We want a folding mini camera quadcopter for teenagers and adults who'd like something to fly that lives in a coat pocket. We're a consumer brand and a contract factory will build it, about 100,000 a year. It's a cheap product, an impulse buy, so cost matters a lot. Ready to fly it should weigh 45 g, and folded it has to fit inside 80 x 80 mm and 32 mm thick, propellers included. People will open and fold it by hand dozens of times a week. It must stay open in flight and stay shut in the pocket.

It needs to fly for 6 minutes on a charge, hold its own height, and send a live picture to a phone. The picture is for fun and framing, not for keeping. Use is indoors or outside on a calm, dry day. Customers carry a spare battery and swap it without tools. Charging is off the craft, on the USB lead we already sell: one 3.7 V lithium cell with a two-pole BT2.0 plug.

Beginners will fly it into walls and fingers, and drop it on hard floors from about a metre. A knock shouldn't break a propeller every time, and when one does break we sell spares, so it has to be a job for a small screwdriver at the kitchen table. It's sold as a toy in the EU and the US and has to pass the toy safety rules there. Please tell us early if any of this doesn't add up.

---

**A 166 mm aircraft in an 80 mm pocket**

The brief fixes the folded size, 45 g, 6 minutes and a cheap price. My piece list adds up to about 50 g, so I size the loads for that. Each rotor then lifts 0.050 × 9.81 / 4 = 0.12 N in hover at about 13,000 rpm. Flat out at 16,000 rpm it lifts (16/13)² times as much, 0.19 N. Propellers of 63.5 mm should do this, which a thrust test has to confirm. Their axes stand on a 102 mm square. The open craft spans 166 mm, so it has to fold to under half of that.

**Arms that swing into a slot**

Arms folded over the roof would add their own height. The core that holds the cell and the boards is 19.5 mm tall, and an arm with its propeller takes 15.8 mm. That is 35.3 mm before any shell or foot, and the limit is 32 mm.

So the body is a sandwich. A top shell and a dished lower shell stand 18.2 mm apart, with a 32 mm square core between them, and the arms swing level into the open slot round the core. The pivots sit on a 50 mm square. Each arm turns 135°, from the diagonal to lying along one side.

Arm length has a limit at each end. The blades sweep to 31.7 mm and must miss the arm's own barrel, 3.4 mm in radius, so the rotor axis needs more than 35.1 mm from the pivot. Folded, the arm's tip, 8 mm beyond the rotor axis, must miss the next barrel: 50 − 4 − 8 = 38 mm at most. I take 37 mm, which leaves 1.9 mm and 1 mm.

**Blades that give way**

A one-piece propeller can't fold into the slot. The folded rotor axis lies 9 mm from the core's wall and 9.6 mm from the next arm's barrel. With 31.7 mm on either side of the axis, a propeller 9 mm wide hits one or the other. Each blade therefore turns on its own pin, 5 mm from the rotor axis. Spin holds the blades out, and a knock swings them back by at least 96° either way. Two screws and a bar hold both blades, which makes the spare-part job simple.

The user lays the blades back along the arm before folding. They then pass 0.5 mm from the core's walls and 0.3 mm from the lens bezel, and stand about 2 mm outside the round shells.

**Motors lying down, geared 3 to 1**

A 6 x 17 mm coreless motor is cheap and fits an arm 7.8 mm wide. Stood upright under the propeller it needs 17 + 0.6 + 6 = 23.6 mm, against a slot of 18.2 mm, and the craft becomes at least 33 mm thick. It is also too weak to drive directly. The rotor needs an estimated 0.6 mN m in hover, and the motor gives 0.27 mN m lasting.

Lying along the arm, it drives a crown gear through a 9-tooth pinion, 27 to 9. At 85% efficiency the rotor gets 0.27 × 3 × 0.85 = 0.69 mN m lasting and 0.45 × 3 × 0.85 = 1.15 mN m at peak, where flat out needs about 0.6 × (16/13)² = 0.9 mN m. The margin in hover is only 15%, on estimates, so the thrust test has to measure torque and motor heat too.

The 2 mm rotor shaft runs in two sintered bushes, 6 mm apart between centres. The gear's hub carries the lift into the upper bush. It floats 0.15 mm, and the teeth overlap by 0.58 mm lifted and 0.43 mm dropped.

**Holding an arm open**

Each arm's barrel turns on a post of the lower shell and a boss of the top shell. Lift gives 0.19 × 37 = 7 mN m, which the two journals, about 14 mm apart, take as 0.5 N each. Radial play of 0.07 mm lets the rotor end rise or fall by about 0.3 mm.

Rotor reaction, up to 1.15 mN m, pushes two of the four arms toward folding. A leaf moulded on the core drops into a notch in the barrel at each end of the swing. I estimate 16 to 25 mN m to pass it, still to be tested. Four separate steel springs would do the same with four more pieces to fit.

**Leads through a turning joint**

Four 0.55 mm leads per arm, for the motor and a lamp, run up inside the barrel and leave it by a closed channel that turns with it. A slack span under the roof takes up the 135°, and a sleeve pressed into the core takes the pull. Each set ends in a 2 A plug. A stalled motor of 1.5 ohm would draw about 2.5 A at 3.7 V, so the firmware holds each one to 1.3 A and stops all four 0.2 s after a rotor blocks.

**Cell, camera and heat**

The cell is 28 x 20 x 8 mm, 300 mAh. At 25C it allows 7.5 A, against an estimated peak of 5.6 A. It lies across the belly under foam, behind a door with a moulded latch that a fingernail frees. The BT2.0 socket hangs from the flight board and faces down into the bay.

Above a deck sit the WiFi module and the flight board, whose barometer senses the height. The camera stands in a window in the deck. The WiFi module gives off up to 0.9 W in a small bay, so an aluminium plate spreads the heat and four vents let rotor wash across it. How hot it gets, above all on the ground with the rotors still, has yet to be measured.

**Moulds at 100,000 a year**

All the structural plastic is injection moulded, with 0.6° of draft on the tall walls. Shells, core and door are ABS, with 0.95 mm walls in the shells. Arms, covers, hubs, blades and pinions are nylon, for knocks and running surfaces, with a 0.62 mm skin on the arms to save mass. The crown gear is acetal and the feet are TPE. Latch ledge, hinge slots and vents all open along the draw. The core needs one slide, for the lens bezel, and the hub one side pin for its screw hole. The shells are sprayed outside.

**Building it and getting back in**

1. Lay the door in the lower shell and set the finished arms on their posts.
2. Lower the core between them and drive its two screws from below.
3. Screw down the flight board and plug in the arms. Nothing is soldered here.
4. Close the top shell with four screws up through the pivots, and press in the feet, which cover them.
5. Fit the propellers, then the cell.

To change an arm, prise out the feet, lift off the top shell and the board, and take out the core.

**Check against the brief**

- Folded size: met with the blades laid back, 68 x 70 x 28 mm against 80 x 80 x 32 mm. Their hinges turn freely, so nothing on the craft keeps the outer blades from swinging out in a pocket. An elastic band, supplied in the box, holds them in, one more piece to pay for. It is 1 mm thick and 22 mm wide, slips on over the roof and spans the 18.2 mm slot on all four sides. With it the folded craft measures 70 x 72 x 28 mm. Its hold is still to be tested.
- Mass of 45 g: missed, at about 50 g. Shells, core, door and feet are 16.5 g of that and the first place to save. Finding all 5 g there takes out 5 / 16.5 = 30%, at the expense of drops: would you accept 50 g?
- Six minutes: to be tested. 3.7 V × 0.3 Ah = 1.11 Wh, and at 9.5 W that is 7 minutes to empty, so the margin is thin.
- Stays open and shut: to be tested, also for wear of the notches and for leads that break after months of folding.
- Height hold and live picture: to be tested, indoors and outside on a calm day. The camera gives 720 x 576.
- Battery swap and charger: met, no tools, 3.7 V and BT2.0. The latch's force is still to be tested.
- Blade change: met, two screws.
- Drops and knocks: to be tested. The thin arm skins and the rotor shaft at its cross hole are the places to watch.
- Toy rules: to be tested. A battery door that opens without a tool may conflict with them, so this goes to the test house first. If it says no, a captive screw has to hold the door: would you then accept a screwdriver for the swap? The blades run unguarded, 0.62 mm thin and at up to 53 m/s at the tip, so the test house must also judge what they do to a finger. If they cut, they need thicker, rounded edges or guards. The power button has to stop the motors even when the firmware hangs, so it has to pull the controller's reset pin, with resistors that then hold the motors' transistors off. The model doesn't have these yet. The stop after a blocked rotor must not rely on firmware either, and that is missed. A plain current trip can't do it: with 0.3 A for the WiFi module and the board, a motor flat out draws (5.6 − 0.3) / 4 = 1.3 A. A blocked one that the firmware no longer holds to 1.3 A draws 2.5 A at full voltage, but below 1.3 / 2.5 = 52% throttle it draws less than one flat out, and the trip misses it. A circuit that tells the two apart has to be worked out.
- Cheap: not costed. Four geared arms are the price of the thin body.

The model that follows shows the craft without its elastic band. It has no lighter shells, no screw in the battery door, no thicker blade edges or guards, no reset by the power button and no circuit for a blocked rotor yet. Your answers, those two circuits, a costing and the tests above come before its release.

design.py (build123d, millimetres) builds the pieces and their assembly, and ends with product, the parts list, where each made piece names the folder of its shop programs. Its other words: bodies: what moves as one, the first standing still; joins: how the copies of a body hold; joints: a tree, each at 0 in the pose drawn; stops: copies that meet at the end of a range; couples: gears, screws, belts and cables; followers: pushed along until they touch; cables: drawn only; order: each copy with the way it comes from, and how far; show: about six seconds of the product at work; limbs: a latch, tab or flap that bends as part of its piece; yearly: how many are made in a year; spec: the ratings, loads, sizes and flows of such a product; aside: pushed off its place meanwhile; drives: what moves each axis; balances: it walks, flies, swims or balances. Part 1 of 2:

FILE: design.py
"""Pocket camera quadcopter with four folding, geared arms. x to its right, y to its nose, z up."""
import functools
import math

from build123d import *


DRAFT = 0.6
WALL = 0.95  # ABS shells and core
SKIN = 0.62  # nylon arms

# Layout
DISC_R = 32.5
PIVOT = 25
PIVOT_R = PIVOT * math.sqrt(2)
REACH = 37
FOLD = 135
CORNERS = {"front right": 45, "front left": 135, "rear left": 225, "rear right": 315}
HANDS = {"front right": 1, "front left": -1, "rear left": 1, "rear right": -1}  # 1: anticlockwise from above
HUB_ANGLES = {"front right": -79, "front left": -83, "rear left": 89, "rear right": 89}
BLADE_ANGLES = {"front right": (0, 0), "front left": (-4, 3), "rear left": (0, 0), "rear right": (0, 0)}

# Top shell
RIM_Z = 22.9
BAND = [(DISC_R, 23.5), (29, 24.5), (25, 25.05), (23.2, 24.8), (21.4, 24.1)]  # radius, height
DOME_Z = 25.8
SPINE_Z, SPINE_Y, SPINE_CROWN = 27.6, -14, 560
SPINE = [  # right half, from nose to tail: x, y, radius of the edge
    (0, 24, 1.2), (4.3, 23.5, 1.2), (4.9, 16, 1.4), (6.4, 8, 1.6), (8.8, 1.3, 1.7), (12.2, -4.4, 1.8), (16.5, -8.3, 1.9),
    (22, -11.6, 2.1), (28.2, -15.4, 2.4), (31.8, -19.5, 2.6), (33, -24.4, 2.6), (30.8, -30.4, 2.6), (24, -33.1, 2.6),
    (18.5, -32, 2.6), (14.3, -29.1, 2.4), (11.4, -25, 2), (9.6, -20.4, 1.6), (0, -22.3, 1.6)]
LOBE = [(7.2, 0), (5.2, 4.9), (0.5, 8.1), (-4.2, 9.5), (-8, 8.8), (-11.2, 5.4), (-12.6, 0)]  # from the pivot, outward and across
LOBE_EDGE_Z, LOBE_TILT, LOBE_Z = 24.8, 4, 26.3
RING_R, RING_BORE = 5.2, 3.6
FRONT_RING_Z, REAR_RING_Z = 27, 27.7
BUTTON_Y, BUTTON_R, BUTTON_Z = -6.5, 3.55, 28
BUTTON_TRAVEL = 0.25

# Lower shell
FOOT_R, FOOT_H = 3.2, 1
BELLY_Z, FLOOR_Z, BRIM_Z, BRIM_H = 2.45, 3.4, 4.7, 1.3
FLAT_R = 28
REAR_LOBE = [(7.9, 0), (5.9, 5.2), (1, 8.5), (-4.2, 9.8), (-8, 8.8), (-11.2, 5.4), (-12.6, 0)]
HATCH = 14.5  # half the opening
LATCH_W, LATCH_Y = 8.2, -22
NAIL_W = 4.6  # notch through which a fingernail reaches the latch
HINGE_Y, HINGE_Z, HINGE_PIN_R = 12.3, 3, 1.15
DOOR_Z, DOOR_T = 1, 1.1
CURB, CURB_W = 0.4, 3.6

# Fold pivot
BARREL_R, SLEEVE_R = 4, 3.4
SEAT_Z, BARREL_Z0, BARREL_Z1, SLEEVE_Z = 3.7, 6.7, 13.5, 23.1
BORE_R, JOURNAL_Z, PIVOT_PLAY, END_PLAY = 2.5, 19, 0.07, 0.25  # the wide bore ends where the upper journal begins
WELL_R, HEAD_SEAT_Z, POST_R, POST_Z = 1.45, 8.7, 1.7, 16.5
CHANNEL_R, CHANNEL_W, CHANNEL_ANGLE, CHANNEL_ARC = 2.35, 0.7, 135, 44  # for the leads, beside the upper journal
LEAF_X, LEAF_Y, LEAF_Z, LEAF_ROOT, LEAF_TIP = -13.5, 3.5, 19.9, 2.6, 1.5  # detent spring: root, inner face, underside, thicknesses
DETENT_DEPTH, DETENT_PRELOAD, OPEN_FLANK, SHUT_FLANK = 0.35, 0.35, 45, 55  # the preload also takes up the play of barrel and core
NOSE_LEAD = 1.2  # height of the bevel under the detent's nose
STOP_REACH, STOP_T, STOP_Z0, STOP_Z1 = 6.4, 2.6, 4.9, 7.8

# Core
CORE = 15.9  # half its width
DUCT, DUCT_END, DUCT_TIP = 2.4, 7.8, 4.4  # half width; the slanted end's distances from the pivot
STEP_Z, STEP, BLEND = 14.8, 0.12, 1.5  # the seam round its walls, and the blends at the ducts' roots
DECK_Z, DECK_T = 12.6, 0.9
VENT_YS, VENT_Z = (1.3, 6.5), 15.2
KEY_X, CORE_SCREW_X = -13.3, -10.4  # from the pivot
TIP_RELIEF = 0.25  # under the ducts' tips
WINDOW_W, WINDOW_Z = 9, 9.6
LENS_Z, LENS_R, BEZEL_R = 14.5, 2.4, 3.7
CAMERA, CAMERA_Y = 8, 14.7
BOARD_Z, BOARD_T, BOARD_HALF, BOARD_CORNER = 20, 0.8, 14.4, 1.5
BOARD_HOLES = [(-11.9, 0), (11.9, 0)]
CELL, CELL_Y, CELL_PLAY = (28, 20, 8), -0.2, 0.3  # 802025 pouch with its tabs and protection board
SOCKET, SOCKET_Y, SOCKET_PITCH, PLUG_GRIP = (6.4, 3.2, 8), -12.3, 2, 3.6  # BT2.0 battery connector

# Arm
ARM_HALF, FLANGE_Z0, SEAM_Z, FLANGE_Z1 = 3.9, 8.9, 10.7, 12.5
AXIS_Z = 11.4
MOTOR_R, MOTOR_L, MOTOR_X = 3, 17, 29.6  # 6 x 17 coreless can; x of its front face
SEAT_R = MOTOR_R + 0.03
HUMP_R, NOSE_R = SEAT_R + SKIN, 2.85
POD_R, POD_Z0, POD_Z1, NECK_R, NECK_Z, BOSS_Z = 5.55, 7.8, 13.3, 2.3, 15.3, 6.4
LUG_XS, LUG_Y, LUG_R, PEG_R = (13.2, 23.4), 4.3, 1.15, 0.5
TIP_X, TIP_Z = 43.6, 9.15
COVER_X = 11.8  # where the cover's seam begins
HUMP_X, RIDGE_R, RIDGE_Z = 6.6, 2.4, 12.5
GRIP_XS = (14.6, 23.5)  # ribs that squeeze the motor
SLOT_XS, SLOT_W = (18.9, 28.7), 1.8
VENT_XS, VENT_Y = (21.9, 25.9), 1.9
LAMP_X, LAMP_Z = 8.8, 9.4

# Gearing, greased; the crown gear is drawn as it flies, lifted against its upper bush
MODULE, PINION_TEETH, CROWN_TEETH, SHIFT, BACKLASH, PRESSURE = 0.3, 9, 27, 0.15, 0.09, 20
RATIO = CROWN_TEETH // PINION_TEETH
PINION_X, PINION_L, PINION_TIP_R, SPINDLE_R = 31.2, 3, 1.72, 0.4
CROWN_R0, CROWN_R1, CROWN_Z, CROWN_ROOT, CROWN_TIP, CROWN_HUB_Z = 4.1, 4.6, 8.75, 1.82, 1.14, 13.1  # root and tip lie so far under the motor's axis
GATE_R, GATE_SINK = 2.7, 0.35  # three dimples under the crown gear; one keeps its gate mark off the cover
END_FLOAT = 0.15  # of the crown gear between its bushes; the teeth stay in mesh at both ends of it
SHAFT_R, SHAFT_Z, FLAT, FLAT_Z, CROSS_HOLE = 1, 7.4, 0.7, 19.3, 1.3
BUSH_R, BUSH_BORE, BUSH_L = 1.75, 2.03, 1.5  # stock sintered bush for a 2 mm shaft
BUSH_ZS = (CROWN_Z - END_FLOAT - BUSH_L, CROWN_HUB_Z)

# Propeller
HUB_L, HUB_W, HINGE_X, PIN_R, HUB_POST_R = 15, 5.2, 5, 1.15, 1.75
HUB_Z0, HUB_Z1, BAR_Z, BAR_T = 16.1, 16.9, 20.4, 0.75
HUB_SCREW_Y, HUB_SCREW_Z = 2.5, 18.2
HUB_Y, POST_BACK = -0.06, 0.8  # bars and hinges lie off the shaft, and the post is thicker, which balances the side screw within 0.01 g mm
EYE_R, BLADE_L = 2.2, 26.5
BLADE_SECTIONS = [  # along the blade: mid height at the leading edge, the middle and the trailing edge; thickness
    (-0.5, 19.2, 18.6, 15.6, 1.1), (7.7, 19.1, 18.6, 15.9, 0.66), (28, 18.7, 18.4, 16.2, 0.62)]
BLADE_CHORD = (3.2, -1.5, -7)

# Door latch and button
LATCH_TOP, LATCH_R, LATCH_T, LATCH_MID, LATCH_RIB = 8.2, 1.7, 0.9, -19.4, 0.9  # its sprung U
LATCH_BITE, LEDGE_Z = 0.45, 2.1
SWITCH, SWITCH_TOP, FLANGE_TOP = (4.2, 2.8, 1.4), 1.9, 26.15

# Electrics
BOARD_TOP = BOARD_Z + BOARD_T
CELL_Z = DOOR_Z + DOOR_T
CELL_LEAD_D, LOOP_X, LOOP_R, LOOP_Z = 1.4, 8, 4, (CELL_Z + DECK_Z - DECK_T) / 2  # the cell's AWG 22 leads, and their loop behind it
LEAD_SOCKET_R, LEAD_PITCH, LINK_AT = 13.7, 1.2, (-3.7, -1.6)  # the arms' sockets on the board's diagonals; the WiFi module's under it
PLUG_X, PLUG_Z = 2.1, 1.25  # where the leads leave such a socket's plug
ANTENNA_PAD, BAROMETER_AT = (-5.3, 8.6), (-7.8, -4.7)
PAD, BAROMETER, BAROMETER_FOAM = (16, 12, 2), (2.5, 2, 0.95), (4, 4, 5)
WIFI, WIFI_Y, WIFI_Z, SHIELD_H = (18, 16, 0.8), -1, DECK_Z + 1, 1.6
SPREADER, SPREADER_NOTCH, SPREADER_R = (27, 14, 0.3), 3.6, 0.8
LEAD_D, LEAD_Z, GRIP_X, GRIP_L, GRIP_H = 0.55, 22.2, -15.3, 2.5, 1.3  # AWG 30 leads, and the sleeve on them, from the pivot

SCREW, BODY_SCREW, BOSS_R = 1.2, 1.4, 1.4  # thread-forming screws and their bosses
PILOT = 0.8  # share of a screw's diameter
PILOT_R = PILOT * SCREW / 2


def lean(height):
    """What the draft takes off over that height."""
    return height * math.tan(math.radians(DRAFT))


def corner(angle):
    """The frame of a fold pivot: x outward along the open arm, z from the floor."""
    return Rot(0, 0, angle) * Pos(PIVOT_R, 0, 0)


PIVOTS = [corner(angle) for angle in CORNERS.values()]
CORE_LEAN = lean(RIM_Z - FLOOR_Z)
CORE_SCREWS = [pivot * Pos(CORE_SCREW_X, 0, 0) for pivot in PIVOTS[::2]]


def turned(*profile):
    """A solid about z, from (radius, height) corners."""
    with BuildPart() as solid:
        with BuildSketch(Plane.XZ):
            Polygon(*profile, align=None)
        revolve(axis=Axis.Z)
    return solid.part


def post(radius, z0, z1):
    """A drafted round post or pin hole: that radius at z1, wider toward z0."""
    return turned((0, z0), (radius + lean(abs(z1 - z0)), z0), (radius, z1), (0, z1))


def pilot(screw_d, mouth, floor):
    """A drafted hole for a thread-forming screw, true to size in the middle of the thread."""
    return post(PILOT * screw_d / 2 - lean(abs(floor - mouth) - screw_d), mouth, floor)


def bore_radius(z):
    """The drafted bore of an arm's barrel, below its upper journal."""
    return BORE_R + lean(JOURNAL_Z - z)


def block(x0, x1, y0, y1, z0, z1, taper=0):
    """A box with those sides at z0, which narrows toward z1 by the taper."""
    with BuildPart() as solid:
        with BuildSketch(Plane.XY.offset(z0)):
            with Locations(((x0 + x1) / 2, (y0 + y1) / 2)):
                Rectangle(abs(x1 - x0), abs(y1 - y0))
        extrude(amount=z1 - z0, taper=taper)
    return solid.part


def along_motor(radius, x0, x1, z=AXIS_Z):
    """A cylinder on the motor's axis."""
    with BuildPart() as solid:
        with BuildSketch(Plane.YZ.offset(x0)):
            with Locations((0, z)):
                Circle(radius)
        extrude(amount=x1 - x0)
    return solid.part


def inset(points, amounts):
    """A clockwise outline with each corner moved in by its amount."""
    moved = []
    for k, (point, amount) in enumerate(zip(points, amounts)):
        before, here, after = (Vector(*p[:2]) for p in (points[k - 1], point, points[(k + 1) % len(points)]))
        a, b = (way.normalized().cross(Vector(0, 0, 1)) for way in (here - before, after - here))
        moved.append(here + (a + b) * (amount / (1 + a.dot(b))))
    return moved


def lobe_section(place, wall=0.0, roundness=0.0, radius=RING_R, half=LOBE):
    """A lobe's egg-shaped outline, blended toward a circle about the pivot."""
    egg = [(u, -v) for u, v in half] + half[-2:0:-1]
    points = [p + (p.normalized() * radius - p) * roundness for p in inset(egg, [wall] * len(egg))]
    return Wire([Edge.make_spline(points, periodic=True, parameters=list(range(len(points) + 1)))]).moved(place)


def spine_height(x, y):
    return SPINE_Z - (x * x + (y - SPINE_Y) ** 2) / (2 * SPINE_CROWN)


def spine(wall):
    """The raised Y with the two rear lobes; with a wall, the room inside it."""
    rows = SPINE + [(-x, y, r) for x, y, r in SPINE[-2:0:-1]]
    tail = len(SPINE) - 1

    def level(step, height):
        points = inset(rows, [wall + step(r - wall) for _, _, r in rows])
        points = [Vector(p.X, p.Y, height(spine_height(p.X, p.Y) - wall, row[2] - wall)) for p, row in zip(points, rows)]
        runs = [[points[-1], *points[:2]], points[1:tail], points[tail - 1:tail + 2], points[tail + 1:]]
        return Wire([Edge.make_spline(run) for run in runs])

    levels = [level(lambda r: -0.03, lambda top, r: RIM_Z - 1), level(lambda r: 0.03, lambda top, r: (RIM_Z + top - r) / 2 - 0.3)]
    for angle in map(math.radians, (8, 30, 52, 74)):
        levels.append(level(lambda r: 0.1 + r * (1 - math.cos(angle)), lambda top, r: top - r + (1.04 * r + 0.05) * math.sin(angle)))
    lid = level(lambda r: 0.1 + 0.8 * r, lambda top, r: SPINE_Z + 2)
    flank, riser = Shell.make_loft(levels), Shell.make_loft([levels[-1], lid], ruled=True)
    with BuildPart() as solid:
        add(Solid(Shell([*flank.faces(), *riser.faces(), Face(levels[0]), Face(lid)])).fix())
        with Locations(Plane((0, SPINE_Y, SPINE_Z - wall - SPINE_CROWN), x_dir=(0, 0, -1), z_dir=(1, 0, 0))):
            Sphere(SPINE_CROWN, mode=Mode.INTERSECT)
    return solid.part


def disc(wall):
    """The round cap: a convex band round a sunken dome; with a wall, the room inside it."""
    band = [(r, z - wall) for r, z in BAND]
    if wall:
        band[0] = (DISC_R - 1.5 * wall, RIM_Z + 0.1)
    groove, top = band[-1], DOME_Z - wall
    with BuildPart() as solid:
        with BuildSketch(Plane.XZ):
            with BuildLine():
                Spline(*band)
                ThreePointArc(groove, (groove[0] / 2, top - (top - groove[1]) / 4), (0, top))
                Polyline((0, top), (0, RIM_Z - 2), (band[0][0] + 0.05, RIM_Z - 2), band[0])
            make_face()
        revolve(axis=Axis.Z)
    return solid.part


def front_lobe(wall):
    """A low cone on an egg-shaped plinth, about its pivot; with a wall, the room inside it."""
    edge = Location((0, 0, LOBE_EDGE_Z - 0.8 * wall), (0, LOBE_TILT, 0))
    half_way = Location((0, 0, LOBE_EDGE_Z + 0.62 * (LOBE_Z - LOBE_EDGE_Z) - wall), (0, LOBE_TILT / 2, 0))
    rim = lobe_section(edge, wall + 0.05)
    with BuildPart() as solid:
        add(Solid.make_loft([lobe_section(Pos(0, 0, RIM_Z - 1.5), wall), rim]))
        add(Solid.make_loft([rim, lobe_section(half_way, wall, 0.5, RING_R + 0.2 - wall), lobe_section(Pos(0, 0, LOBE_Z - wall), wall, 1, RING_R + 0.2 - wall)]))
    return solid.part


def ring(top, depth):
    """The raised ring on a lobe, and the dish inside it."""
    with BuildPart() as solid:
        add(turned((0, top - 1.4), (RING_R, top - 1.4), (RING_R - 0.05, top - 0.55), (RING_R - 0.5, top), (0, top)))
        fillet(solid.edges().sort_by(Axis.Z)[-1], 0.5)
    return solid.part, turned((0, top - depth), (RING_BORE - 0.35, top - depth), (RING_BORE, top), (RING_BORE, top + 1), (0, top + 1))


@functools.cache
def top_skin():
    with BuildPart() as skin:
        add(disc(0))
        add(spine(0))
        with Locations(*PIVOTS[:2]):
            add(front_lobe(0))
        for places, (bead, dish) in ((PIVOTS[:2], ring(FRONT_RING_Z, 0.65)), (PIVOTS[2:], ring(REAR_RING_Z, 0.55))):
            with Locations(*places):
                add(bead)
                add(dish, mode=Mode.SUBTRACT)
        split(bisect_by=Plane.XY.offset(RIM_Z))
    return skin.part


@functools.cache
def top_room():
    with BuildPart() as room:
        add(disc(WALL))
        add(spine(WALL))
        with Locations(*PIVOTS[:2]):
            add(front_lobe(WALL))
        # Ribs that close the gap over the core's walls; they rise to the roof all along, so the mould draws out of the spine
        with PolarLocations(0, 4):
            add(block(CORE - WALL, CORE, -9, 9, RIM_Z + 0.2, SPINE_Z, -DRAFT), mode=Mode.SUBTRACT)
    return room.part


def top_post(roof):
    """The round boss on which an arm's barrel turns, with a rib that holds the barrel down on the side that its leads never reach."""
    with BuildPart() as boss:
        add(turned((0, POST_Z), (BOSS_R - 0.2, POST_Z), (BOSS_R, POST_Z + 0.3), (BOSS_R + lean(roof - POST_Z), roof), (0, roof)))
        add(block(0, SLEEVE_R, -0.55, 0.55, roof - 0.1, SLEEVE_Z + END_PLAY, DRAFT))
        add(pilot(BODY_SCREW, POST_Z, roof - 0.5), mode=Mode.SUBTRACT)
    return boss.part


def make_top_shell():
    with BuildPart() as shell:
        add(top_skin())
        add(top_room(), mode=Mode.SUBTRACT)
        # Bosses at the pivots
        for places, roof in ((PIVOTS[:2], LOBE_Z - 0.5), (PIVOTS[2:], REAR_RING_Z - 1.1)):
            with Locations(*places):
                add(top_post(roof))
        # Two ribs that back the board when the battery is plugged in
        with Locations((-SOCKET[0] / 2, 0), (SOCKET[0] / 2, 0)):
            add(block(-0.52, 0.52, 0.5 - CORE, SOCKET_Y + 0.8, 27, RIM_Z + 0.4, DRAFT))
            add(block(-0.5, 0.5, 0.2 - BOARD_HALF, SOCKET_Y + 0.75, 24, BOARD_TOP + 0.15, DRAFT))
        # Hole for the button
        with Locations((0, BUTTON_Y, SPINE_Z)):
            Cylinder(BUTTON_R + 0.15, 4, mode=Mode.SUBTRACT)
    return shell.part


def dish(wall):
    """The lower shell's round dish with its four bowls; with a wall, the room inside it."""
    floor, top, edge = BELLY_Z + wall, BRIM_Z + 1 + wall, (DISC_R - 0.9 * wall, BRIM_Z - BRIM_H + 0.85 * wall)
    with BuildPart() as solid:
        with BuildSketch(Plane.XZ):
            with BuildLine():
                Polyline(edge, (edge[0] + 0.05, top), (0, top), (0, floor), (FLAT_R, floor))
                TangentArc((FLAT_R, floor), edge, tangent=(1, 0))
            make_face()
        revolve(axis=Axis.Z)
        for places, half in ((PIVOTS[:2], LOBE), (PIVOTS[2:], REAR_LOBE)):
            with Locations(*places):
                add(Solid.make_loft([lobe_section(Pos(0, 0, top + 0.5), 0.9 * wall, half=half), lobe_section(Pos(0, 0, edge[1] + 0.1), 0.9 * wall + 0.06, half=half),
                                     lobe_section(Pos(0, 0, floor - 0.1), 0, 1, RING_R + 0.2 - 0.6 * wall)], ruled=True))
    return solid.part


def hatch(margin, z0, z1):
    """The battery opening with the bay of its latch, grown by the margin."""
    with BuildPart() as solid:
        with BuildSketch(Plane.XY.offset(z0)) as plan:
            Rectangle(2 * (HATCH + margin), 2 * (HATCH + margin))
            with Locations((0, LATCH_Y - margin)):
                Rectangle(LATCH_W + 0.8 + 2 * margin, 10, align=(Align.CENTER, Align.MIN))
            fillet(plan.vertices(), 0.4)
        extrude(amount=z1 - z0)
    return solid.part


def floor_rib(start, high):
    with BuildPart() as rib:
        for x, foot, top in ((start, FLOOR_Z - 0.6, high), (DISC_R - 0.8, FLOOR_Z + 0.1, BRIM_Z - 0.1)):
            with BuildSketch(Plane.YZ.offset(x)):
                root = 0.3 + 0.36 * (top - foot)
                Polygon((-root, foot), (root, foot), (0.3, top), (-0.3, top), align=None)
        loft()
    return rib.part


def curb():
    """A low sloping bead round the core's foot, which also leads the core in; it fades out along the ducts and is open at the latch."""
    def level(z, out):
        out -= CORE_LEAN
        return Pos(0, 0, z) * core_plan(CORE + out, DUCT + out, DUCT_END - 0.41 * out, DUCT_TIP - out, BLEND)

    with BuildPart() as bead:
        loft([level(FLOOR_Z - CURB / 2, CURB_W), level(FLOOR_Z + CURB, 0.5)])
        loft([level(FLOOR_Z - CURB / 2, -0.08), level(FLOOR_Z + CURB, 0.35)], mode=Mode.SUBTRACT)
        add(turned((0, FLOOR_Z - CURB), (DISC_R, FLOOR_Z - CURB), (CORE, FLOOR_Z + 2 * CURB), (0, FLOOR_Z + 2 * CURB)), mode=Mode.INTERSECT)
        add(block(-WINDOW_W / 2, WINDOW_W / 2, LATCH_Y, 0, 0, BRIM_Z), mode=Mode.SUBTRACT)
    return bead.part


def make_lower_shell():
    with BuildPart() as shell:
        add(dish(0))
        split(bisect_by=Plane.XY.offset(BRIM_Z), keep=Keep.BOTTOM)
        add(dish(WALL), mode=Mode.SUBTRACT)
        # Pivot posts: a seat and a journal for the arm, hollow for the screw
        with Locations(*PIVOTS):
            add(turned((0, FOOT_H), (4.2, FOOT_H), (4.9, BELLY_Z), (SLEEVE_R - 0.2, BELLY_Z), (SLEEVE_R - 0.2, SEAT_Z), *[(bore_radius(z) - PIVOT_PLAY, z) for z in (SEAT_Z, 9.4)],
                       (BORE_R - 0.3, 9.7), (POST_R + 0.07, 9.7), (POST_R, POST_Z - 0.6), (POST_R - 0.4, POST_Z), (0, POST_Z)))
            add(turned((0, FOOT_H), (FOOT_R - 0.12, FOOT_H), (FOOT_R - 0.12, BELLY_Z - 0.1), (WELL_R + 0.08, BELLY_Z - 0.1), (WELL_R, HEAD_SEAT_Z), (0.83, HEAD_SEAT_Z), (0.74, POST_Z), (0, POST_Z)), mode=Mode.SUBTRACT)
        # Four keys that set the core, and holes for its two screws
        with Locations(*[pivot * Pos(KEY_X, 0, 0) for pivot in PIVOTS]):
            add(block(-0.55, 0.55, -1.2, 1.2, FLOOR_Z - 0.05, FLOOR_Z + 1.6, 2))
        with Locations(*[place * Pos(0, 0, FLOOR_Z) for place in CORE_SCREWS]):
            Cylinder(0.75, 3, mode=Mode.SUBTRACT)
        # A blend at the foot of the core's walls, and two lips behind the latch
        add(curb())
        for side in (-1, 1):
            with BuildSketch(Plane.YZ.offset(side * 1.3)):
                Polygon((LATCH_Y - 0.8, FLOOR_Z - 0.05), (LATCH_Y - 1, FLOOR_Z + 0.3), (LATCH_Y - 3, FLOOR_Z - 0.05), align=None)
            extrude(amount=side * (LATCH_W / 2 - 1.1), dir=(1, 0, 0))
        # A rib across the floor of each side of the slot
        for angle, start, high in ((0, CORE - 0.1, 5.3), (90, CORE - 0.1, 5.3), (180, CORE - 0.1, 5.3), (270, 0.9 - LATCH_Y, 4)):
            with Locations(Rot(0, 0, angle)):
                add(floor_rib(start, high))
        # Battery opening with its collar, a ledge for the door's latch and notches for a fingernail, its pins and its gate mark
        add(hatch(WALL + 0.6, DOOR_Z, BELLY_Z + 0.1))
        add(block(-HATCH - 1 - WALL, HATCH + 1 + WALL, HINGE_Y - 2.2, HINGE_Y + 2.2, DOOR_Z, BELLY_Z + 0.1))
        add(hatch(0, 0, FLOOR_Z + 0.05), mode=Mode.SUBTRACT)
        add(block(-LATCH_W / 2 - 0.2, LATCH_W / 2 + 0.2, LATCH_Y - LATCH_BITE - 0.2, LATCH_Y + 0.5, LEDGE_Z, FLOOR_Z + 0.05), mode=Mode.SUBTRACT)
        add(block(-NAIL_W / 2, NAIL_W / 2, LATCH_Y - 2, LATCH_Y + 0.5, 0, BELLY_Z, DRAFT), mode=Mode.SUBTRACT)
        add(block(-HATCH - 1, HATCH + 1, HINGE_Y - HINGE_PIN_R - 0.1, HINGE_Y + HINGE_PIN_R + 0.1, HINGE_Z - HINGE_PIN_R - 0.05, FLOOR_Z + 0.05), mode=Mode.SUBTRACT)
        add(block(-2.2, 2.2, HATCH - 0.1, HATCH + 0.6, LEDGE_Z, FLOOR_Z + 0.05), mode=Mode.SUBTRACT)
    return shell.part


def make_foot():
    with BuildPart() as foot:
        add(turned((0, 0), (FOOT_R, 0), (FOOT_R, BELLY_Z - 0.4), (FOOT_R - 0.25, BELLY_Z - 0.1), (FOOT_R - 1.2, BELLY_Z - 0.1), (FOOT_R - 1.3, 1.2), (0, 1.2)))
        fillet(foot.edges().sort_by(Axis.Z)[0], 0.4)
    return foot.part


def core_plan(half, duct, end, tip, blend=0):
    """A square with a duct toward each pivot. A duct's end slants like the folded arm that rests on it."""
    root = half * math.sqrt(2) - duct
    corners = [(root, -duct), (PIVOT_R - tip, -duct), (PIVOT_R - tip, duct - end + tip), (PIVOT_R - end, duct), (root, duct)]
    with BuildSketch() as plan:
        Polygon(*[Vector(*p).rotate(Axis.Z, angle) for angle in CORNERS.values() for p in corners], align=None)
        if blend:
            fillet(plan.vertices().sort_by_distance((0, 0, 0))[:8], blend)
    return plan.sketch


def core_prism(z0, z1, *plan):
    """The plan at z0, drafted toward z1."""
    with BuildPart() as solid:
        extrude(Pos(0, 0, z0) * core_plan(*plan), amount=abs(z1 - z0), dir=(0, 0, z1 - z0))
        draft(solid.faces().filter_by(Axis.Z, reverse=True), Plane((0, 0, z0), z_dir=(0, 0, z1 - z0)), DRAFT)
    return solid.part


def electronics_bay():
    return core_prism(RIM_Z, DECK_Z, CORE - WALL, DUCT - WALL, DUCT_END + 0.4, DUCT_TIP + 1.9)


DECK_WINDOWS = [(-CAMERA / 2 - 0.1, CAMERA / 2 + 0.1, CAMERA_Y - 5, CAMERA_Y + 0.01),
                (-SOCKET[0] / 2 - 0.3, SOCKET[0] / 2 + 0.3, -CAMERA_Y, SOCKET_Y + SOCKET[1] / 2 + 0.3)]
VENTS = [(angle, *sorted(side * y for y in VENT_YS)) for angle in (0, 180) for side in (-1, 1)]
NOTCH_R = SLEEVE_R - lean(RIM_Z - BARREL_Z1) - DETENT_DEPTH


def detent_vee(radius, high):
    """The nose and its notch, on the pivot's y axis. Friction draws the nose in as the arm is folded, so the flank that holds it open is the flatter."""
    run = lambda flank: 0.1 + high / math.tan(math.radians(flank))
    return [(-run(SHUT_FLANK), radius + high), (-0.1, radius), (0.1, radius), (run(OPEN_FLANK), radius + high)]


def detent_leaf():
    """A tapered spring beside the duct, in the pivot's frame. Its nose is moulded further in than it sits, and bevelled to slip over the barrel."""
    nose, back, wall = NOTCH_R - DETENT_PRELOAD, LEAF_Y + LEAF_ROOT, CORE * math.sqrt(2) - PIVOT_R - 0.3
    vee = detent_vee(nose, LEAF_Y - nose)
    with BuildPart() as leaf:
        with BuildSketch(Plane.XY.offset(LEAF_Z)) as plan:
            Polygon((wall - back, back), (wall - 2, 2), (LEAF_X, 2), (LEAF_X, LEAF_Y), *vee, (vee[-1][0], LEAF_Y + LEAF_TIP), (LEAF_X, back), align=None)
            fillet(plan.vertices().sort_by_distance((LEAF_X, LEAF_Y, 0))[0], 0.8)
        extrude(amount=RIM_Z - LEAF_Z)
        with BuildSketch(Plane.YZ):
            Polygon((nose, LEAF_Z), (LEAF_Y, LEAF_Z), (nose, LEAF_Z + NOSE_LEAD), align=None)
        extrude(amount=vee[-1][0], both=True, mode=Mode.SUBTRACT)
    return leaf.part


@functools.cache
def core_body():
    """The core as it stands in the craft."""
    under = DECK_Z - DECK_T
    with BuildPart() as core:
        add(core_prism(RIM_Z, FLOOR_Z, CORE, DUCT, DUCT_END, DUCT_TIP, BLEND))
        # Above the seam the walls stand a little proud, and the ducts reach on over the barrels' shoulders
        add(core_prism(RIM_Z, STEP_Z, CORE + STEP, DUCT + STEP, DUCT_END, SLEEVE_R + 0.2, BLEND))
        # The ducts' tips clear the lower shell's floor where it starts to rise
        add(turned((FLAT_R - 0.5, FLOOR_Z), (DISC_R, FLOOR_Z), (DISC_R, FLOOR_Z + TIP_RELIEF), (FLAT_R, FLOOR_Z + TIP_RELIEF)), mode=Mode.SUBTRACT)
        # Electronics bay over the deck and battery bay under it; windows in the deck for the camera and the battery socket
        add(electronics_bay(), mode=Mode.SUBTRACT)
        add(core_prism(FLOOR_Z, under, CORE - CORE_LEAN - 0.9, DUCT - 1.1, DUCT_END + 0.45, DUCT_TIP + 2.3), mode=Mode.SUBTRACT)
        for window in DECK_WINDOWS:
            add(block(*window, under - 0.1, DECK_Z + 0.1), mode=Mode.SUBTRACT)
        # Vents high in the side walls, through which the rotors' wash crosses the WiFi module's heat spreader
        for angle, y0, y1 in VENTS:
            add(block(CORE - 2, CORE + 1, y0, y1, VENT_Z, RIM_Z + 1, -DRAFT), rotation=(0, 0, angle), mode=Mode.SUBTRACT)
        # Bosses for the two screws from the belly
        with Locations(*CORE_SCREWS):
            add(post(BOSS_R, under + 0.1, FLOOR_Z))
            add(pilot(SCREW, FLOOR_Z, under - 0.6), mode=Mode.SUBTRACT)
        # Detent springs, and across each duct a rib that braces the spring's root and carries the leads' sleeve
        with Locations(*PIVOTS):
            add(detent_leaf())
            add(block(LEAF_X - 1.1, LEAF_X, 0.5 - DUCT, DUCT - 0.5, DECK_Z - 0.1, LEAD_Z - GRIP_H / 2, DRAFT))
        # Bosses and rests for the flight board, guides for the camera and ribs under the WiFi module
        for x, y in BOARD_HOLES:
            add(block(x, math.copysign(CORE - 0.6, x), y - 0.55, y + 0.55, DECK_Z - 0.1, BOARD_Z - 1, DRAFT))
            with Locations((x, y)):
                add(post(BOSS_R, DECK_Z - 0.1, BOARD_Z))
                add(pilot(SCREW, BOARD_Z, DECK_Z + 1), mode=Mode.SUBTRACT)
        for side in (-1, 1):
            ribs = side * (CAMERA / 2 + 0.1), side * (CAMERA / 2 + 1.2)
            add(block(*ribs, CAMERA_Y - 3.2, CORE - 0.6, DECK_Z - 0.1, BOARD_Z - 1.5, DRAFT))
            for end in (-1, 1):
                add(block(*ribs, end * (BOARD_HALF - 0.9), end * (CORE - 0.6), DECK_Z - 0.1, BOARD_Z, DRAFT))
            add(block(1 - WIFI[0] / 2, WIFI[0] / 2 - 1, WIFI_Y + side * 5.5, WIFI_Y + side * 6.5, DECK_Z - 0.1, WIFI_Z, DRAFT))
        # Guides for the cell; the door shuts on the rear pair
        front, rear = (CELL_Y + side * (CELL[1] / 2 + CELL_PLAY) for side in (1, -1))
        for side in (-1, 1):
            add(block(side * 6, side * 7, front, CORE - 0.7, under + 0.1, HINGE_Z + 2.5, DRAFT))
            for reach, foot in ((CORE - 0.7, FLOOR_Z), (HATCH - 0.2, CELL_Z)):
                add(block(side * (CELL[0] / 2 - 2), side * reach, rear - 1.1, rear, under + 0.1, foot, DRAFT))
            # Notch over the door's pin
            add(block(side * HATCH, side * (CORE + 1), HINGE_Y - HINGE_PIN_R - 0.1, HINGE_Y + HINGE_PIN_R + 0.1, FLOOR_Z - 0.1, HINGE_Z + HINGE_PIN_R + 0.05), mode=Mode.SUBTRACT)
        # Window behind the latch
        add(block(-WINDOW_W / 2, WINDOW_W / 2, -CORE - 1, 1.4 - CORE, FLOOR_Z - 0.1, WINDOW_Z, DRAFT), mode=Mode.SUBTRACT)
        # Lens bezel
        with Locations(Plane((0, CORE, LENS_Z), z_dir=(0, 1, 0))):
            add(turned((0, -0.3), (BEZEL_R, -0.3), (BEZEL_R - 0.05, 0.3), (BEZEL_R - 0.35, 0.6), (0, 0.6)))
            add(turned((0, -1.3), (LENS_R + 0.15, -1.3), (LENS_R + 0.17, 0.1), (LENS_R + 0.55, 0.6), (0, 0.6)), mode=Mode.SUBTRACT)
    return core.part


def make_core():
    """Built with its ducts along x and y."""
    with BuildPart() as core:
        add(core_body(), rotation=(0, 0, -45))
    return core.part


def make_battery_door():
    half, knuckle = HATCH - 0.2, HINGE_Z - DOOR_Z
    bend = LATCH_TOP - LATCH_R
    near, far, leg, barb = LATCH_MID + LATCH_R, LATCH_MID - LATCH_R, LATCH_Y + 0.1, LATCH_Y - LATCH_BITE
    with BuildPart() as door:
        # Plate with a rolled hinge edge, knuckles and pins
        with BuildSketch(Plane.YZ):
            with Locations((HINGE_Y, HINGE_Z)):
                Circle(knuckle)
                Rectangle(4, 4, align=(Align.MAX, Align.MIN), mode=Mode.SUBTRACT)
                Rectangle(4, 4, align=(Align.MIN, Align.MIN), mode=Mode.SUBTRACT)
                Rectangle(4, 4, align=(Align.MAX, Align.MAX), mode=Mode.SUBTRACT)
                Circle(knuckle - DOOR_T, mode=Mode.SUBTRACT)
            with Locations((-half, DOOR_Z)):
                Rectangle(half + HINGE_Y, DOOR_T, align=(Align.MIN, Align.MIN))
        extrude(amount=half, both=True)
        for side in (-1, 1):
            with BuildSketch(Plane.YZ.offset(side * half)):
                with Locations((HINGE_Y, HINGE_Z)):
                    Circle(HINGE_PIN_R + 0.3)
                    Rectangle(HINGE_PIN_R + 0.3, knuckle - DOOR_T / 2, align=(Align.MAX, Align.MAX))
            extrude(amount=-side * 3)
            with BuildSketch(Plane.YZ.offset(side * half)):
                with Locations((HINGE_Y, HINGE_Z)):
                    Circle(HINGE_PIN_R)
            extrude(amount=side * 1.1)
        # Sprung U with its barb; its end lies sunk in the collar, where no landing touches it
        with BuildSketch(Plane.YZ):
            with BuildLine():
                Polyline((near, bend), (near + 0.3, DOOR_Z + DOOR_T), (1 - half, DOOR_Z + DOOR_T), (1 - half, DOOR_Z), (near + 0.35 - LATCH_T, DOOR_Z), (near - LATCH_T, bend))
                ThreePointArc((near - LATCH_T, bend), (LATCH_MID, LATCH_TOP - LATCH_T), (far + LATCH_T, bend))
                Polyline((far + LATCH_T, bend), (leg + LATCH_T + 0.2, LEDGE_Z + 0.5), (leg + LATCH_T + 0.1, DOOR_Z + 0.1), (leg + 0.05, DOOR_Z + 0.1), (leg, LEDGE_Z + 0.05),
                         (barb, LEDGE_Z + 0.12), (barb, LEDGE_Z + 0.5), (leg + 0.4, LEDGE_Z + 1.7), (far, bend))
                ThreePointArc((far, bend), (LATCH_MID, LATCH_TOP), (near, bend))
            make_face()
        extrude(amount=LATCH_W / 2, both=True)
        # Two ribs that lead the barb in
        for side in (-1, 1):
            with BuildSketch(Plane.YZ.offset(side * LATCH_W / 2)):
                Polygon((barb, LEDGE_Z + 0.5), (leg + 0.7, LEDGE_Z + 0.5), (far + 0.3, bend), (far, bend), (far - 0.5, bend - 0.7), align=None)
            extrude(amount=-side * LATCH_RIB)
    return door.part


def make_button():
    stem = BOARD_TOP + SWITCH_TOP
    with BuildPart() as button:
        add(turned((0, stem), (0.7, stem), (0.75, BUTTON_Z - 1), (BUTTON_R - 0.95, BUTTON_Z - 1), (BUTTON_R - 0.9, FLANGE_TOP - 0.9), (BUTTON_R + 0.8, FLANGE_TOP - 0.9),
                   (BUTTON_R + 0.8, FLANGE_TOP), (BUTTON_R, FLANGE_TOP), (BUTTON_R - 0.03, BUTTON_Z), (0, BUTTON_Z)))
        fillet(button.edges().sort_by(Axis.Z)[-1], 0.35)
    return button.part


def arm_plan(start):
    """The arm's outline from x = start: straight, then flaring into the gear pod."""
    meet = Vector(REACH, 0) + Vector(POD_R, 0).rotate(Axis.Z, 106)
    with BuildSketch() as plan:
        with BuildLine():
            Polyline((start, 0), (start, ARM_HALF), (25, ARM_HALF))
            Spline((25, ARM_HALF), meet, tangents=[(1, 0), Vector(1, 0).rotate(Axis.Z, 16)])
            RadiusArc(meet, (REACH + POD_R, 0), POD_R)
            mirror(about=Plane.XZ)
        make_face()
    return plan.sketch


LUGS = [(x, side * LUG_Y) for x in LUG_XS for side in (-1, 1)]


def tunnel(radius, x0, x1, z=AXIS_Z):
    """A round-topped room along the arm, open downward."""
    with BuildPart() as solid:
        with BuildSketch(Plane.YZ.offset(x0)):
            with BuildLine():
                ThreePointArc((-radius, z), (0, z + radius), (radius, z))
                Polyline((radius, z), (radius + 0.03, 6), (-radius - 0.03, 6), (-radius, z))
            make_face()
        extrude(amount=x1 - x0)
    return solid.part


def motor_seat(start):
    """Radius, start and end of each stretch of the motor's seat: two ribs squeeze the can."""
    xs = [start, *(x + step for x in GRIP_XS for step in (0, 0.8)), MOTOR_X]
    return [(MOTOR_R - 0.045 if k % 2 else SEAT_R, x0, x1) for k, (x0, x1) in enumerate(zip(xs, xs[1:]))]


def arm_room():
    """What lies inside the arm: wire way, lamp room, motor seat, pinion tunnel and gear pod."""
    with BuildPart() as room:
        add(block(0, 4.4, -1.2, 1.2, SEAT_Z - 0.5, BARREL_Z1 + 0.1, DRAFT))
        add(tunnel(RIDGE_R - SKIN, 4.1, HUMP_X + 1.5, RIDGE_Z))
        add(block(4.2, HUMP_X + 1.4, 0.05 - SEAT_R, SEAT_R - 0.05, 6, FLANGE_Z1 - 0.7))
        for radius, x0, x1 in motor_seat(HUMP_X + 1.3):
            add(tunnel(radius, x0, x1))
        add(tunnel(NOSE_R - 0.65, MOTOR_X, PINION_X + PINION_L + 0.4))
        with Locations((REACH, 0)):
            add(turned((0, 6), (POD_R - SKIN, 6), (POD_R - SKIN, FLANGE_Z1 - 0.3), (POD_R - 1.15, POD_Z1 - SKIN), (BUSH_R + 0.25, POD_Z1 - SKIN), (BUSH_R - 0.03, BUSH_ZS[1]),
                       (BUSH_R - 0.03, BUSH_ZS[1] + BUSH_L), (0, BUSH_ZS[1] + BUSH_L)))
    return room.part


def lead_channel():
    """A closed way beside the upper journal, in which the leads turn with the arm, clear of the top shell's boss"""
    with BuildPart() as channel:
        with BuildSketch(Plane.XY.offset(JOURNAL_Z - 0.7)):
            with BuildLine() as middle:
                CenterArc((0, 0), CHANNEL_R, CHANNEL_ANGLE - CHANNEL_ARC / 2, CHANNEL_ARC)
            SlotArc(middle.wire(), CHANNEL_W - 0.06)
        extrude(amount=SLEEVE_Z - JOURNAL_Z + 0.8)
        draft(channel.faces().filter_by(Axis.Z, reverse=True), Plane.XY.offset(JOURNAL_Z - 0.7), -DRAFT)
    return channel.part


def make_arm():
    slim = SLEEVE_R - lean(SLEEVE_Z - BARREL_Z1)
    with BuildPart() as arm:
        # Flange, humps and gear pod
        add(along_motor(HUMP_R, HUMP_X, MOTOR_X))
        fillet(arm.edges().sort_by(Axis.X)[0], 1.2)
        add(along_motor(RIDGE_R, 2, HUMP_X + 2, RIDGE_Z))
        add(along_motor(NOSE_R, MOTOR_X, REACH - 1))
        split(bisect_by=Plane.XY.offset(FLANGE_Z1 - 0.4))
        extrude(Pos(0, 0, SEAM_Z) * arm_plan(1), amount=FLANGE_Z1 - SEAM_Z, dir=(0, 0, 1))
        add(block(1, COVER_X, -ARM_HALF, ARM_HALF, FLANGE_Z0 - 0.2, SEAM_Z))
        with Locations((REACH, 0)):
            add(turned((0, FLANGE_Z1), (POD_R - 0.05, FLANGE_Z1), (POD_R - 0.9, POD_Z1), (NECK_R, POD_Z1), (NECK_R - 0.03, NECK_Z), (0, NECK_Z)))
        for angle, reach in ((0, 3.5), (90, 3.5), (180, 5.5), (270, 3.5)):
            with BuildSketch(Plane(Pos(REACH, 0, 0) * Rot(0, 0, angle) * Plane.XZ.location)):
                Polygon((NECK_R - 0.3, POD_Z1 - 0.1), (reach, POD_Z1 - 0.1), (reach, POD_Z1 + 0.1), (NECK_R + 0.15, NECK_Z - 0.3), (NECK_R - 0.3, NECK_Z - 0.3), align=None)
            extrude(amount=0.35, both=True)
        # Barrel, and the lug that stops it when open
        add(turned((0, SEAT_Z), (SLEEVE_R - 0.04, SEAT_Z), (SLEEVE_R, BARREL_Z0), (BARREL_R + 0.03, BARREL_Z0), (BARREL_R + 0.03, FLANGE_Z0), (BARREL_R - 0.02, BARREL_Z1 - 0.3), (BARREL_R - 0.3, BARREL_Z1), (SLEEVE_R, BARREL_Z1), (slim, SLEEVE_Z), (0, SLEEVE_Z)))
        stop = DUCT - lean(RIM_Z - STOP_Z1)
        with BuildSketch(Plane.XY.offset(STOP_Z0)):  # low enough for the next arm's tip to fold over it
            Polygon((-STOP_REACH, -stop), (-STOP_REACH, -stop - STOP_T / 2), (-3.8, -stop - STOP_T), (1.5, 0.45 - SLEEVE_R), (0.2 - SLEEVE_R, -0.5), (0.1 - DUCT_TIP, -stop), align=None)
        extrude(amount=STOP_Z1 - STOP_Z0)
        # Lugs for the cover's pegs and screw
        with BuildSketch(Plane.XY.offset(SEAM_Z)):
            with Locations(*LUGS):
                Circle(LUG_R)
        extrude(amount=FLANGE_Z1 - SEAM_Z - 0.1)
        with BuildSketch(Plane.XY.offset(SEAM_Z)):
            with Locations((TIP_X - 1, 0)):
                SlotCenterToCenter(2, 2 * LUG_R)
        extrude(amount=POD_Z1 - SEAM_Z - 0.1)
        add(arm_room(), mode=Mode.SUBTRACT)
        # Bores: the barrel turns on the lower shell's post and on the top shell's boss
        journal = [(BOSS_R + lean(z - POST_Z) + PIVOT_PLAY, z) for z in (JOURNAL_Z, SLEEVE_Z - 0.4)]
        add(turned((0, SEAT_Z), (bore_radius(SEAT_Z) + 0.15, SEAT_Z), *[(bore_radius(z), z) for z in (SEAT_Z + 0.3, JOURNAL_Z)], *journal, (BOSS_R + 0.3, SLEEVE_Z), (0, SLEEVE_Z)), mode=Mode.SUBTRACT)
        add(lead_channel(), mode=Mode.SUBTRACT)
        with BuildSketch(Plane.XY.offset(SEAM_Z)):
            with Locations(*LUGS):
                RegularPolygon(PEG_R, 6, major_radius=False)  # six flats crush the round peg
            with Locations((TIP_X, 0)):
                Circle(PILOT_R)
            with Locations((REACH, 0)):
                Circle(SHAFT_R + 0.2)
        extrude(amount=6, mode=Mode.SUBTRACT)
        # Detent notches, open and folded
        with BuildSketch(Plane.XY.offset(LEAF_Z)):
            with Locations(Rot(0, 0, 0), Rot(0, 0, -FOLD)):
                Polygon(*detent_vee(NOTCH_R, 1), align=None)
        extrude(amount=SLEEVE_Z - LEAF_Z, mode=Mode.SUBTRACT)
        add(arm_windows(), mode=Mode.SUBTRACT)
    return arm.part


def arm_windows():
    """Cross slots and slanted vents over the motor, and three ovals over the lamp."""
    with BuildPart() as windows:
        with BuildSketch(Plane.XY.offset(FLANGE_Z1 + 0.15)):
            with Locations(*[(x, 0) for x in SLOT_XS]):
                Rectangle(SLOT_W, 2 * ARM_HALF)
            for x, slant in zip(VENT_XS, (1, -1)):
                for side in (-1, 1):
                    with Locations((x, side * VENT_Y)):
                        SlotOverall(2.5, 0.7, rotation=-45 * slant * side)
            with Locations((LAMP_X + 0.6, -2.15), (LAMP_X, 0), (LAMP_X + 0.6, 2.15)):
                SlotOverall(2.7, 1.05)
        extrude(amount=3)
    return windows.part


def make_arm_cover():
    with BuildPart() as cover:
        add(along_motor(HUMP_R, COVER_X + 0.1, MOTOR_X + SKIN))
        add(along_motor(NOSE_R, MOTOR_X, REACH - 3))
        split(bisect_by=Plane.XY.offset(FLANGE_Z0 + 0.4), keep=Keep.BOTTOM)
        extrude(Pos(0, 0, FLANGE_Z0) * arm_plan(COVER_X + 0.1), amount=SEAM_Z - FLANGE_Z0, dir=(0, 0, 1))
        with Locations((REACH, 0)):
            add(turned((0, BOSS_Z), (NECK_R - 0.2, BOSS_Z), (NECK_R, BOSS_Z + 0.3), (NECK_R + 0.03, POD_Z0), (POD_R - 0.6, POD_Z0), (POD_R - 0.1, FLANGE_Z0), (0, FLANGE_Z0)))
        # Lugs with pegs, and the lug for the screw
        with BuildSketch(Plane.XY.offset(FLANGE_Z0)):
            with Locations(*LUGS):
                Circle(LUG_R)
            with Locations((TIP_X - 1, 0)):
                SlotCenterToCenter(2, 2 * LUG_R + 0.5)
        extrude(amount=SEAM_Z - FLANGE_Z0)
        with Locations(*LUGS):
            add(turned((0, SEAM_Z), (PEG_R + 0.045, SEAM_Z), (PEG_R + 0.045, SEAM_Z + 1.1), (PEG_R - 0.15, SEAM_Z + 1.4), (0, SEAM_Z + 1.4)))
        # Tongue that closes the root and carries the lamp
        add(block(4.25, COVER_X + 0.2, 0.1 - SEAT_R, SEAT_R - 0.1, LAMP_Z - 0.7, LAMP_Z))
        add(block(BORE_R + 0.25, 4.3, -1.05, 1.05, LAMP_Z - 0.7, LAMP_Z))
        add(block(BORE_R + 0.25, BORE_R + 1, -1.05, 1.05, LAMP_Z - 0.7, SEAT_Z + 0.3, DRAFT))
        # Motor cradle, pinion trough, gear room and bush seat
        for radius, x0, x1 in motor_seat(MOTOR_X - MOTOR_L - 0.08):
            add(along_motor(radius, x0, x1), mode=Mode.SUBTRACT)
        add(block(COVER_X, MOTOR_X - MOTOR_L, -2.2, 2.2, LAMP_Z + 0.3, SEAM_Z), mode=Mode.SUBTRACT)
        add(along_motor(NOSE_R - 0.65, MOTOR_X, REACH - 3), mode=Mode.SUBTRACT)
        with Locations((REACH, 0)):
            add(turned((0, BUSH_ZS[0]), (BUSH_R - 0.03, BUSH_ZS[0]), (BUSH_R - 0.03, POD_Z0 + 0.35), (BUSH_R + 0.25, POD_Z0 + SKIN), (POD_R - 1, POD_Z0 + SKIN),
                       (POD_R - SKIN, FLANGE_Z0), (POD_R - SKIN, SEAM_Z), (0, SEAM_Z)), mode=Mode.SUBTRACT)
        with Locations((TIP_X, 0, SEAM_Z)):
            Cylinder(0.7, 4, mode=Mode.SUBTRACT)
        with Locations((TIP_X, 0, TIP_Z)):
            Cylinder(LUG_R + 0.3, 1, align=(Align.CENTER, Align.CENTER, Align.MAX), mode=Mode.SUBTRACT)
    return cover.part

def involute(angle):
    return math.tan(angle) - angle


PITCH_R = MODULE * PINION_TEETH / 2
BASE_R = PITCH_R * math.cos(math.radians(PRESSURE))


def pinion_half_angle(radius):
    """Half the angle that a pinion tooth takes up at that radius."""
    pressure = math.radians(PRESSURE)
    return (math.pi / 2 + 2 * SHIFT * math.tan(pressure)) / PINION_TEETH + involute(pressure) - involute(math.acos(min(BASE_R / radius, 1)))


def make_pinion():
    root, tip = PITCH_R + MODULE * (SHIFT - 1.25), PINION_TIP_R
    polar = lambda radius, side: Vector(radius, 0).rotate(Axis.Z, side * math.degrees(pinion_half_angle(radius)))
    with BuildSketch() as tooth:
        with BuildLine():
            for side in (-1, 1):
                Line(polar(root - 0.1, side), polar(BASE_R, side))
                ThreePointArc(polar(BASE_R, side), polar((BASE_R + tip) / 2, side), polar(tip, side))
            Line(polar(tip, -1), polar(tip, 1))
            Line(polar(root - 0.1, -1), polar(root - 0.1, 1))
        make_face()
    with BuildPart() as pinion:
        with BuildSketch():
            Circle(root)
            with PolarLocations(0, PINION_TEETH):
                add(tooth.sketch)
        extrude(amount=PINION_L)
        # A six-sided bore, whose flats crush on the motor's shaft without stretching the hub
        with BuildSketch():
            RegularPolygon(SPINDLE_R - 0.03, 6, major_radius=False)
        extrude(amount=PINION_L, mode=Mode.SUBTRACT)
        add(turned((0, 0), (SPINDLE_R + 0.15, 0), (SPINDLE_R - 0.05, 0.3), (0, 0.3)), mode=Mode.SUBTRACT)
    return pinion.part


def crown_tooth_section(radius):
    """At each radius a crown tooth is the rack tooth that rolls on the pinion's circle of that speed."""
    rolling = radius / RATIO
    slope = math.tan(math.acos(min(BASE_R / rolling, 0.985)))
    pitch = 2 * math.pi * radius / CROWN_TEETH
    half = lambda depth: min((pitch - 2 * rolling * pinion_half_angle(rolling) - BACKLASH) / 2 + slope * (depth - rolling), pitch / 2 - 0.06)
    return Wire.make_polygon([(radius, side * half(depth), AXIS_Z - depth) for side, depth in ((-1, CROWN_ROOT + 0.02), (1, CROWN_ROOT + 0.02), (1, CROWN_TIP), (-1, CROWN_TIP))])


def make_crown_gear():
    web, bore = AXIS_Z - CROWN_ROOT, SHAFT_R - 0.025
    with BuildPart() as gear:
        add(turned((bore + 0.25, CROWN_Z), (CROWN_R1 - 0.15, CROWN_Z), (CROWN_R1 + 0.06, CROWN_Z + 0.25), (CROWN_R1 + 0.06, web), (BUSH_R + 0.1, web), (BUSH_R + 0.05, CROWN_HUB_Z - 1),
                   (BUSH_R - 0.15, CROWN_HUB_Z), (bore, CROWN_HUB_Z), (bore, CROWN_Z + 0.3)))
        with PolarLocations(GATE_R, 3):
            add(turned((0, CROWN_Z), (0.9, CROWN_Z), (0.65, CROWN_Z + GATE_SINK), (0, CROWN_Z + GATE_SINK)), mode=Mode.SUBTRACT)
        tooth = Solid.make_loft([crown_tooth_section(r) for r in (CROWN_R0, (CROWN_R0 + CROWN_R1) / 2, CROWN_R1)])
        with PolarLocations(0, CROWN_TEETH):
            add(tooth)
    return gear.part


def make_rotor_shaft():
    with BuildPart() as shaft:
        add(turned((0, SHAFT_Z), (SHAFT_R - 0.2, SHAFT_Z), (SHAFT_R, SHAFT_Z + 0.3), (SHAFT_R, BAR_Z - 0.3), (SHAFT_R - 0.2, BAR_Z), (0, BAR_Z)))
        # A flat that clocks, drives and seats the hub, and the hole for its screw
        add(block(-SHAFT_R, SHAFT_R, FLAT, 2 * SHAFT_R, FLAT_Z, BAR_Z), mode=Mode.SUBTRACT)
        with Locations(Plane.XZ.shift_origin((0, 0, HUB_SCREW_Z))):
            Hole(CROSS_HOLE / 2)
    return shaft.part


HINGES = [(HINGE_X, HUB_Y), (-HINGE_X, HUB_Y)]
HUB_HOLE_Y = HUB_SCREW_Y - 4.5  # floor of the blind hole for the 4 mm screw


def make_hub():
    with BuildPart() as hub:
        with BuildSketch(Plane.XY.offset(HUB_Z0)):
            with Locations((0, HUB_Y)):
                SlotOverall(HUB_L, HUB_W)
        extrude(amount=HUB_Z1 - HUB_Z0)
        fillet(hub.edges().group_by(Axis.Z)[0], 0.3)
        add(post(HUB_POST_R - 0.03, HUB_Z0, NECK_Z + 0.3))
        with BuildSketch(Plane.XY.offset(HUB_Z1)):
            with Locations((0, -POST_BACK / 2)):
                SlotCenterToCenter(POST_BACK, 2 * HUB_POST_R, rotation=90)
        extrude(amount=BAR_Z - HUB_Z1, taper=DRAFT)
        with Locations(*HINGES):
            add(post(PIN_R - 0.03, HUB_Z1, BAR_Z))
        # Boss on which the head of the side screw seats; the screw crosses the shaft as a pin
        with BuildSketch(Plane.XZ):
            with Locations((0, HUB_SCREW_Z)):
                Circle(PIN_R)
                Rectangle(2 * PIN_R, HUB_SCREW_Z - HUB_Z1, align=(Align.CENTER, Align.MAX))
        extrude(amount=-HUB_SCREW_Y)
        # A six-sided bore whose flats crush on the shaft, with a key at its top for the shaft's flat
        with BuildSketch(Plane.XY.offset(NECK_Z)):
            RegularPolygon(SHAFT_R - 0.04, 6, major_radius=False)
        extrude(amount=BAR_Z - NECK_Z, mode=Mode.SUBTRACT)
        add(turned((0, NECK_Z), (SHAFT_R + 0.5, NECK_Z), (SHAFT_R - 0.1, NECK_Z + 0.7), (0, NECK_Z + 0.7)), mode=Mode.SUBTRACT)
        add(block(-0.8, 0.8, FLAT + 0.02, SHAFT_R + 0.1, FLAT_Z, BAR_Z))
        with BuildSketch(Plane.XZ.offset(-HUB_HOLE_Y)):
            with Locations((0, HUB_SCREW_Z)):
                Circle(PILOT_R)
        extrude(amount=-HUB_W, mode=Mode.SUBTRACT)
        with BuildSketch(Plane.XY.offset(HUB_Z0)):
            with Locations(*HINGES):
                Circle(PILOT_R)
        extrude(amount=BAR_Z - HUB_Z0, mode=Mode.SUBTRACT)
    return hub.part


def make_hub_bar():
    top = BAR_Z + BAR_T
    with BuildPart() as bar:
        with BuildSketch(Plane.XY.offset(BAR_Z)):
            SlotOverall(HUB_L, HUB_W)
        extrude(amount=BAR_T)
        fillet(bar.edges().group_by(Axis.Z)[-1], 0.25)
        # Oval rim round a recess and the screws' heads
        with BuildSketch(Plane.XY.offset(top)):
            SlotOverall(HUB_L - 1.3, HUB_W - 1.3)
            Rectangle(5.6, 2.5, mode=Mode.SUBTRACT)
            with GridLocations(2 * HINGE_X, 0, 2, 1):
                Circle(1.25, mode=Mode.SUBTRACT)
        extrude(amount=0.5)
        with BuildSketch(Plane.XY.offset(BAR_Z)):
            Circle(0.45)
            with GridLocations(2 * HINGE_X, 0, 2, 1):
                Circle(0.66)
        extrude(amount=BAR_T, mode=Mode.SUBTRACT)
    return bar.part


def blade_sheet(hand, upper, lower):
    """The cambered, twisted sheet of a blade between two shares of its thickness."""
    sections = []
    for x, *heights, thickness in BLADE_SECTIONS:
        top, bottom = ([Vector(x, hand * y, z + share * thickness) for y, z in zip(BLADE_CHORD, heights)] for share in (upper, lower))
        sections.append(Wire([Edge.make_three_point_arc(*top), Edge.make_line(top[2], bottom[2]), Edge.make_three_point_arc(*bottom[::-1]), Edge.make_line(bottom[0], top[0])]))
    return Solid.make_loft(sections, ruled=True)


def blade(hand):
    """A blade about its hinge, lying along x; hand 1 leads toward +y."""
    with BuildPart() as wing:
        with BuildSketch(Plane.XY.offset(14)):
            with BuildLine():
                Polyline([(x, hand * y) for x, y in ((BLADE_L, -3.9), (7.7, -6.3), (1.3, -2), (0.2, -1.6), (0.2, 1.9), (3, 2.7), (BLADE_L - 5, 2.7))])
                Spline([(x, hand * y) for x, y in ((BLADE_L - 5, 2.7), (BLADE_L - 1.6, 1.3), (BLADE_L - 0.3, -1.2), (BLADE_L, -3.9))], tangents=[(1, 0), (0.03, -hand)])
            make_face()
        extrude(amount=8)
        add(blade_sheet(hand, 0.5, -0.5), mode=Mode.INTERSECT)
        add(turned((0, HUB_Z1 + 0.05), (EYE_R - 0.3, HUB_Z1 + 0.05), (EYE_R, HUB_Z1 + 0.9), (EYE_R + 0.03, 18.7), (EYE_R, BAR_Z - 0.7), (EYE_R - 0.3, BAR_Z - 0.1), (0, BAR_Z - 0.1)))
        add(post(PIN_R + 0.07, HUB_Z1, BAR_Z), mode=Mode.SUBTRACT)
    return wing.part


def make_blade_ccw():
    return blade(1)


def make_blade_cw():
    return blade(-1)


def make_flight_board():
    with BuildPart() as board:
        with BuildSketch() as plan:
            Rectangle(2 * BOARD_HALF, 2 * BOARD_HALF)
            chamfer(plan.vertices(), BOARD_CORNER)
            with Locations(*BOARD_HOLES):
                Circle(0.7, mode=Mode.SUBTRACT)
        extrude(amount=BOARD_T)
    return board.part


def spreader_outline():
    """A rectangle with a notch at each end, round the board's bosses."""
    x, y, slot = SPREADER[0] / 2, SPREADER[1] / 2, SPREADER_NOTCH / 2
    end = [(x, -y), (x, -slot), (x - SPREADER_NOTCH, -slot), (x - SPREADER_NOTCH, slot), (x, slot), (x, y)]
    return end + [(-u, -v) for u, v in end]


def make_heat_spreader():
    """Stuck on the WiFi module's shield with thermal tape; it doubles the area that gives off heat"""
    with BuildPart() as plate:
        with BuildSketch() as plan:
            Polygon(*spreader_outline(), align=None)
            fillet(plan.vertices(), SPREADER_R)
        extrude(amount=SPREADER[2])
    return plate.part


def foam(length, width, thickness):
    with BuildPart() as pad:
        with BuildSketch():
            RectangleRounded(length, width, 1)
        extrude(amount=thickness)
    return pad.part


def make_foam_pad():
    return foam(*PAD)


def make_barometer_foam():
    return foam(*BAROMETER_FOAM)


# Bought parts, to their outside sizes


def screw(d, length):
    """A thread-forming pan head screw with a cross recess."""
    head, high = round(0.96 * d, 2), round(0.83 * d, 2)
    with BuildPart() as solid:
        add(turned((0, -length), (0.08 * d, -length), (d / 2, 0.8 * d - length), (d / 2, 0), (head, 0), (head, 0.58 * high), (0.65 * head, high), (0, high)))
        for plane in (Plane.XZ, Plane.YZ):
            with BuildSketch(plane):
                Polygon((-0.15 * d, 0.25 * high), (0.15 * d, 0.25 * high), (0.55 * d, high), (-0.55 * d, high), align=None)
            extrude(amount=0.13 * d, both=True, mode=Mode.SUBTRACT)
    return solid.part


def make_screw():
    return screw(SCREW, 4)


def make_body_screw():
    return screw(BODY_SCREW, 12)


def make_bush():
    with BuildPart() as bush:
        Cylinder(BUSH_R, BUSH_L, align=(Align.CENTER, Align.CENTER, Align.MIN))
        Hole(BUSH_BORE / 2)
        chamfer(bush.edges().filter_by(GeomType.CIRCLE), 0.1)
    return bush.part


def make_motor_can():
    """Shell, end cap and the magnet on its bearing tube; the shaft leaves along +z from z = 0."""
    with BuildPart() as can:
        add(turned((0, -MOTOR_L), (MOTOR_R - 0.1, -MOTOR_L), (MOTOR_R - 0.1, 1 - MOTOR_L), (MOTOR_R, 1 - MOTOR_L), (MOTOR_R, -0.25), (MOTOR_R - 0.25, 0), (1, 0), (1, 0.3),
                   (SPINDLE_R + 0.02, 0.3), (SPINDLE_R + 0.02, -13), (2, -13), (2, -1.2), (2.6, -1.2), (2.6, -14.6), (SPINDLE_R + 0.02, -14.6), (SPINDLE_R + 0.02, -15.6), (0, -15.6)))
    return can.part
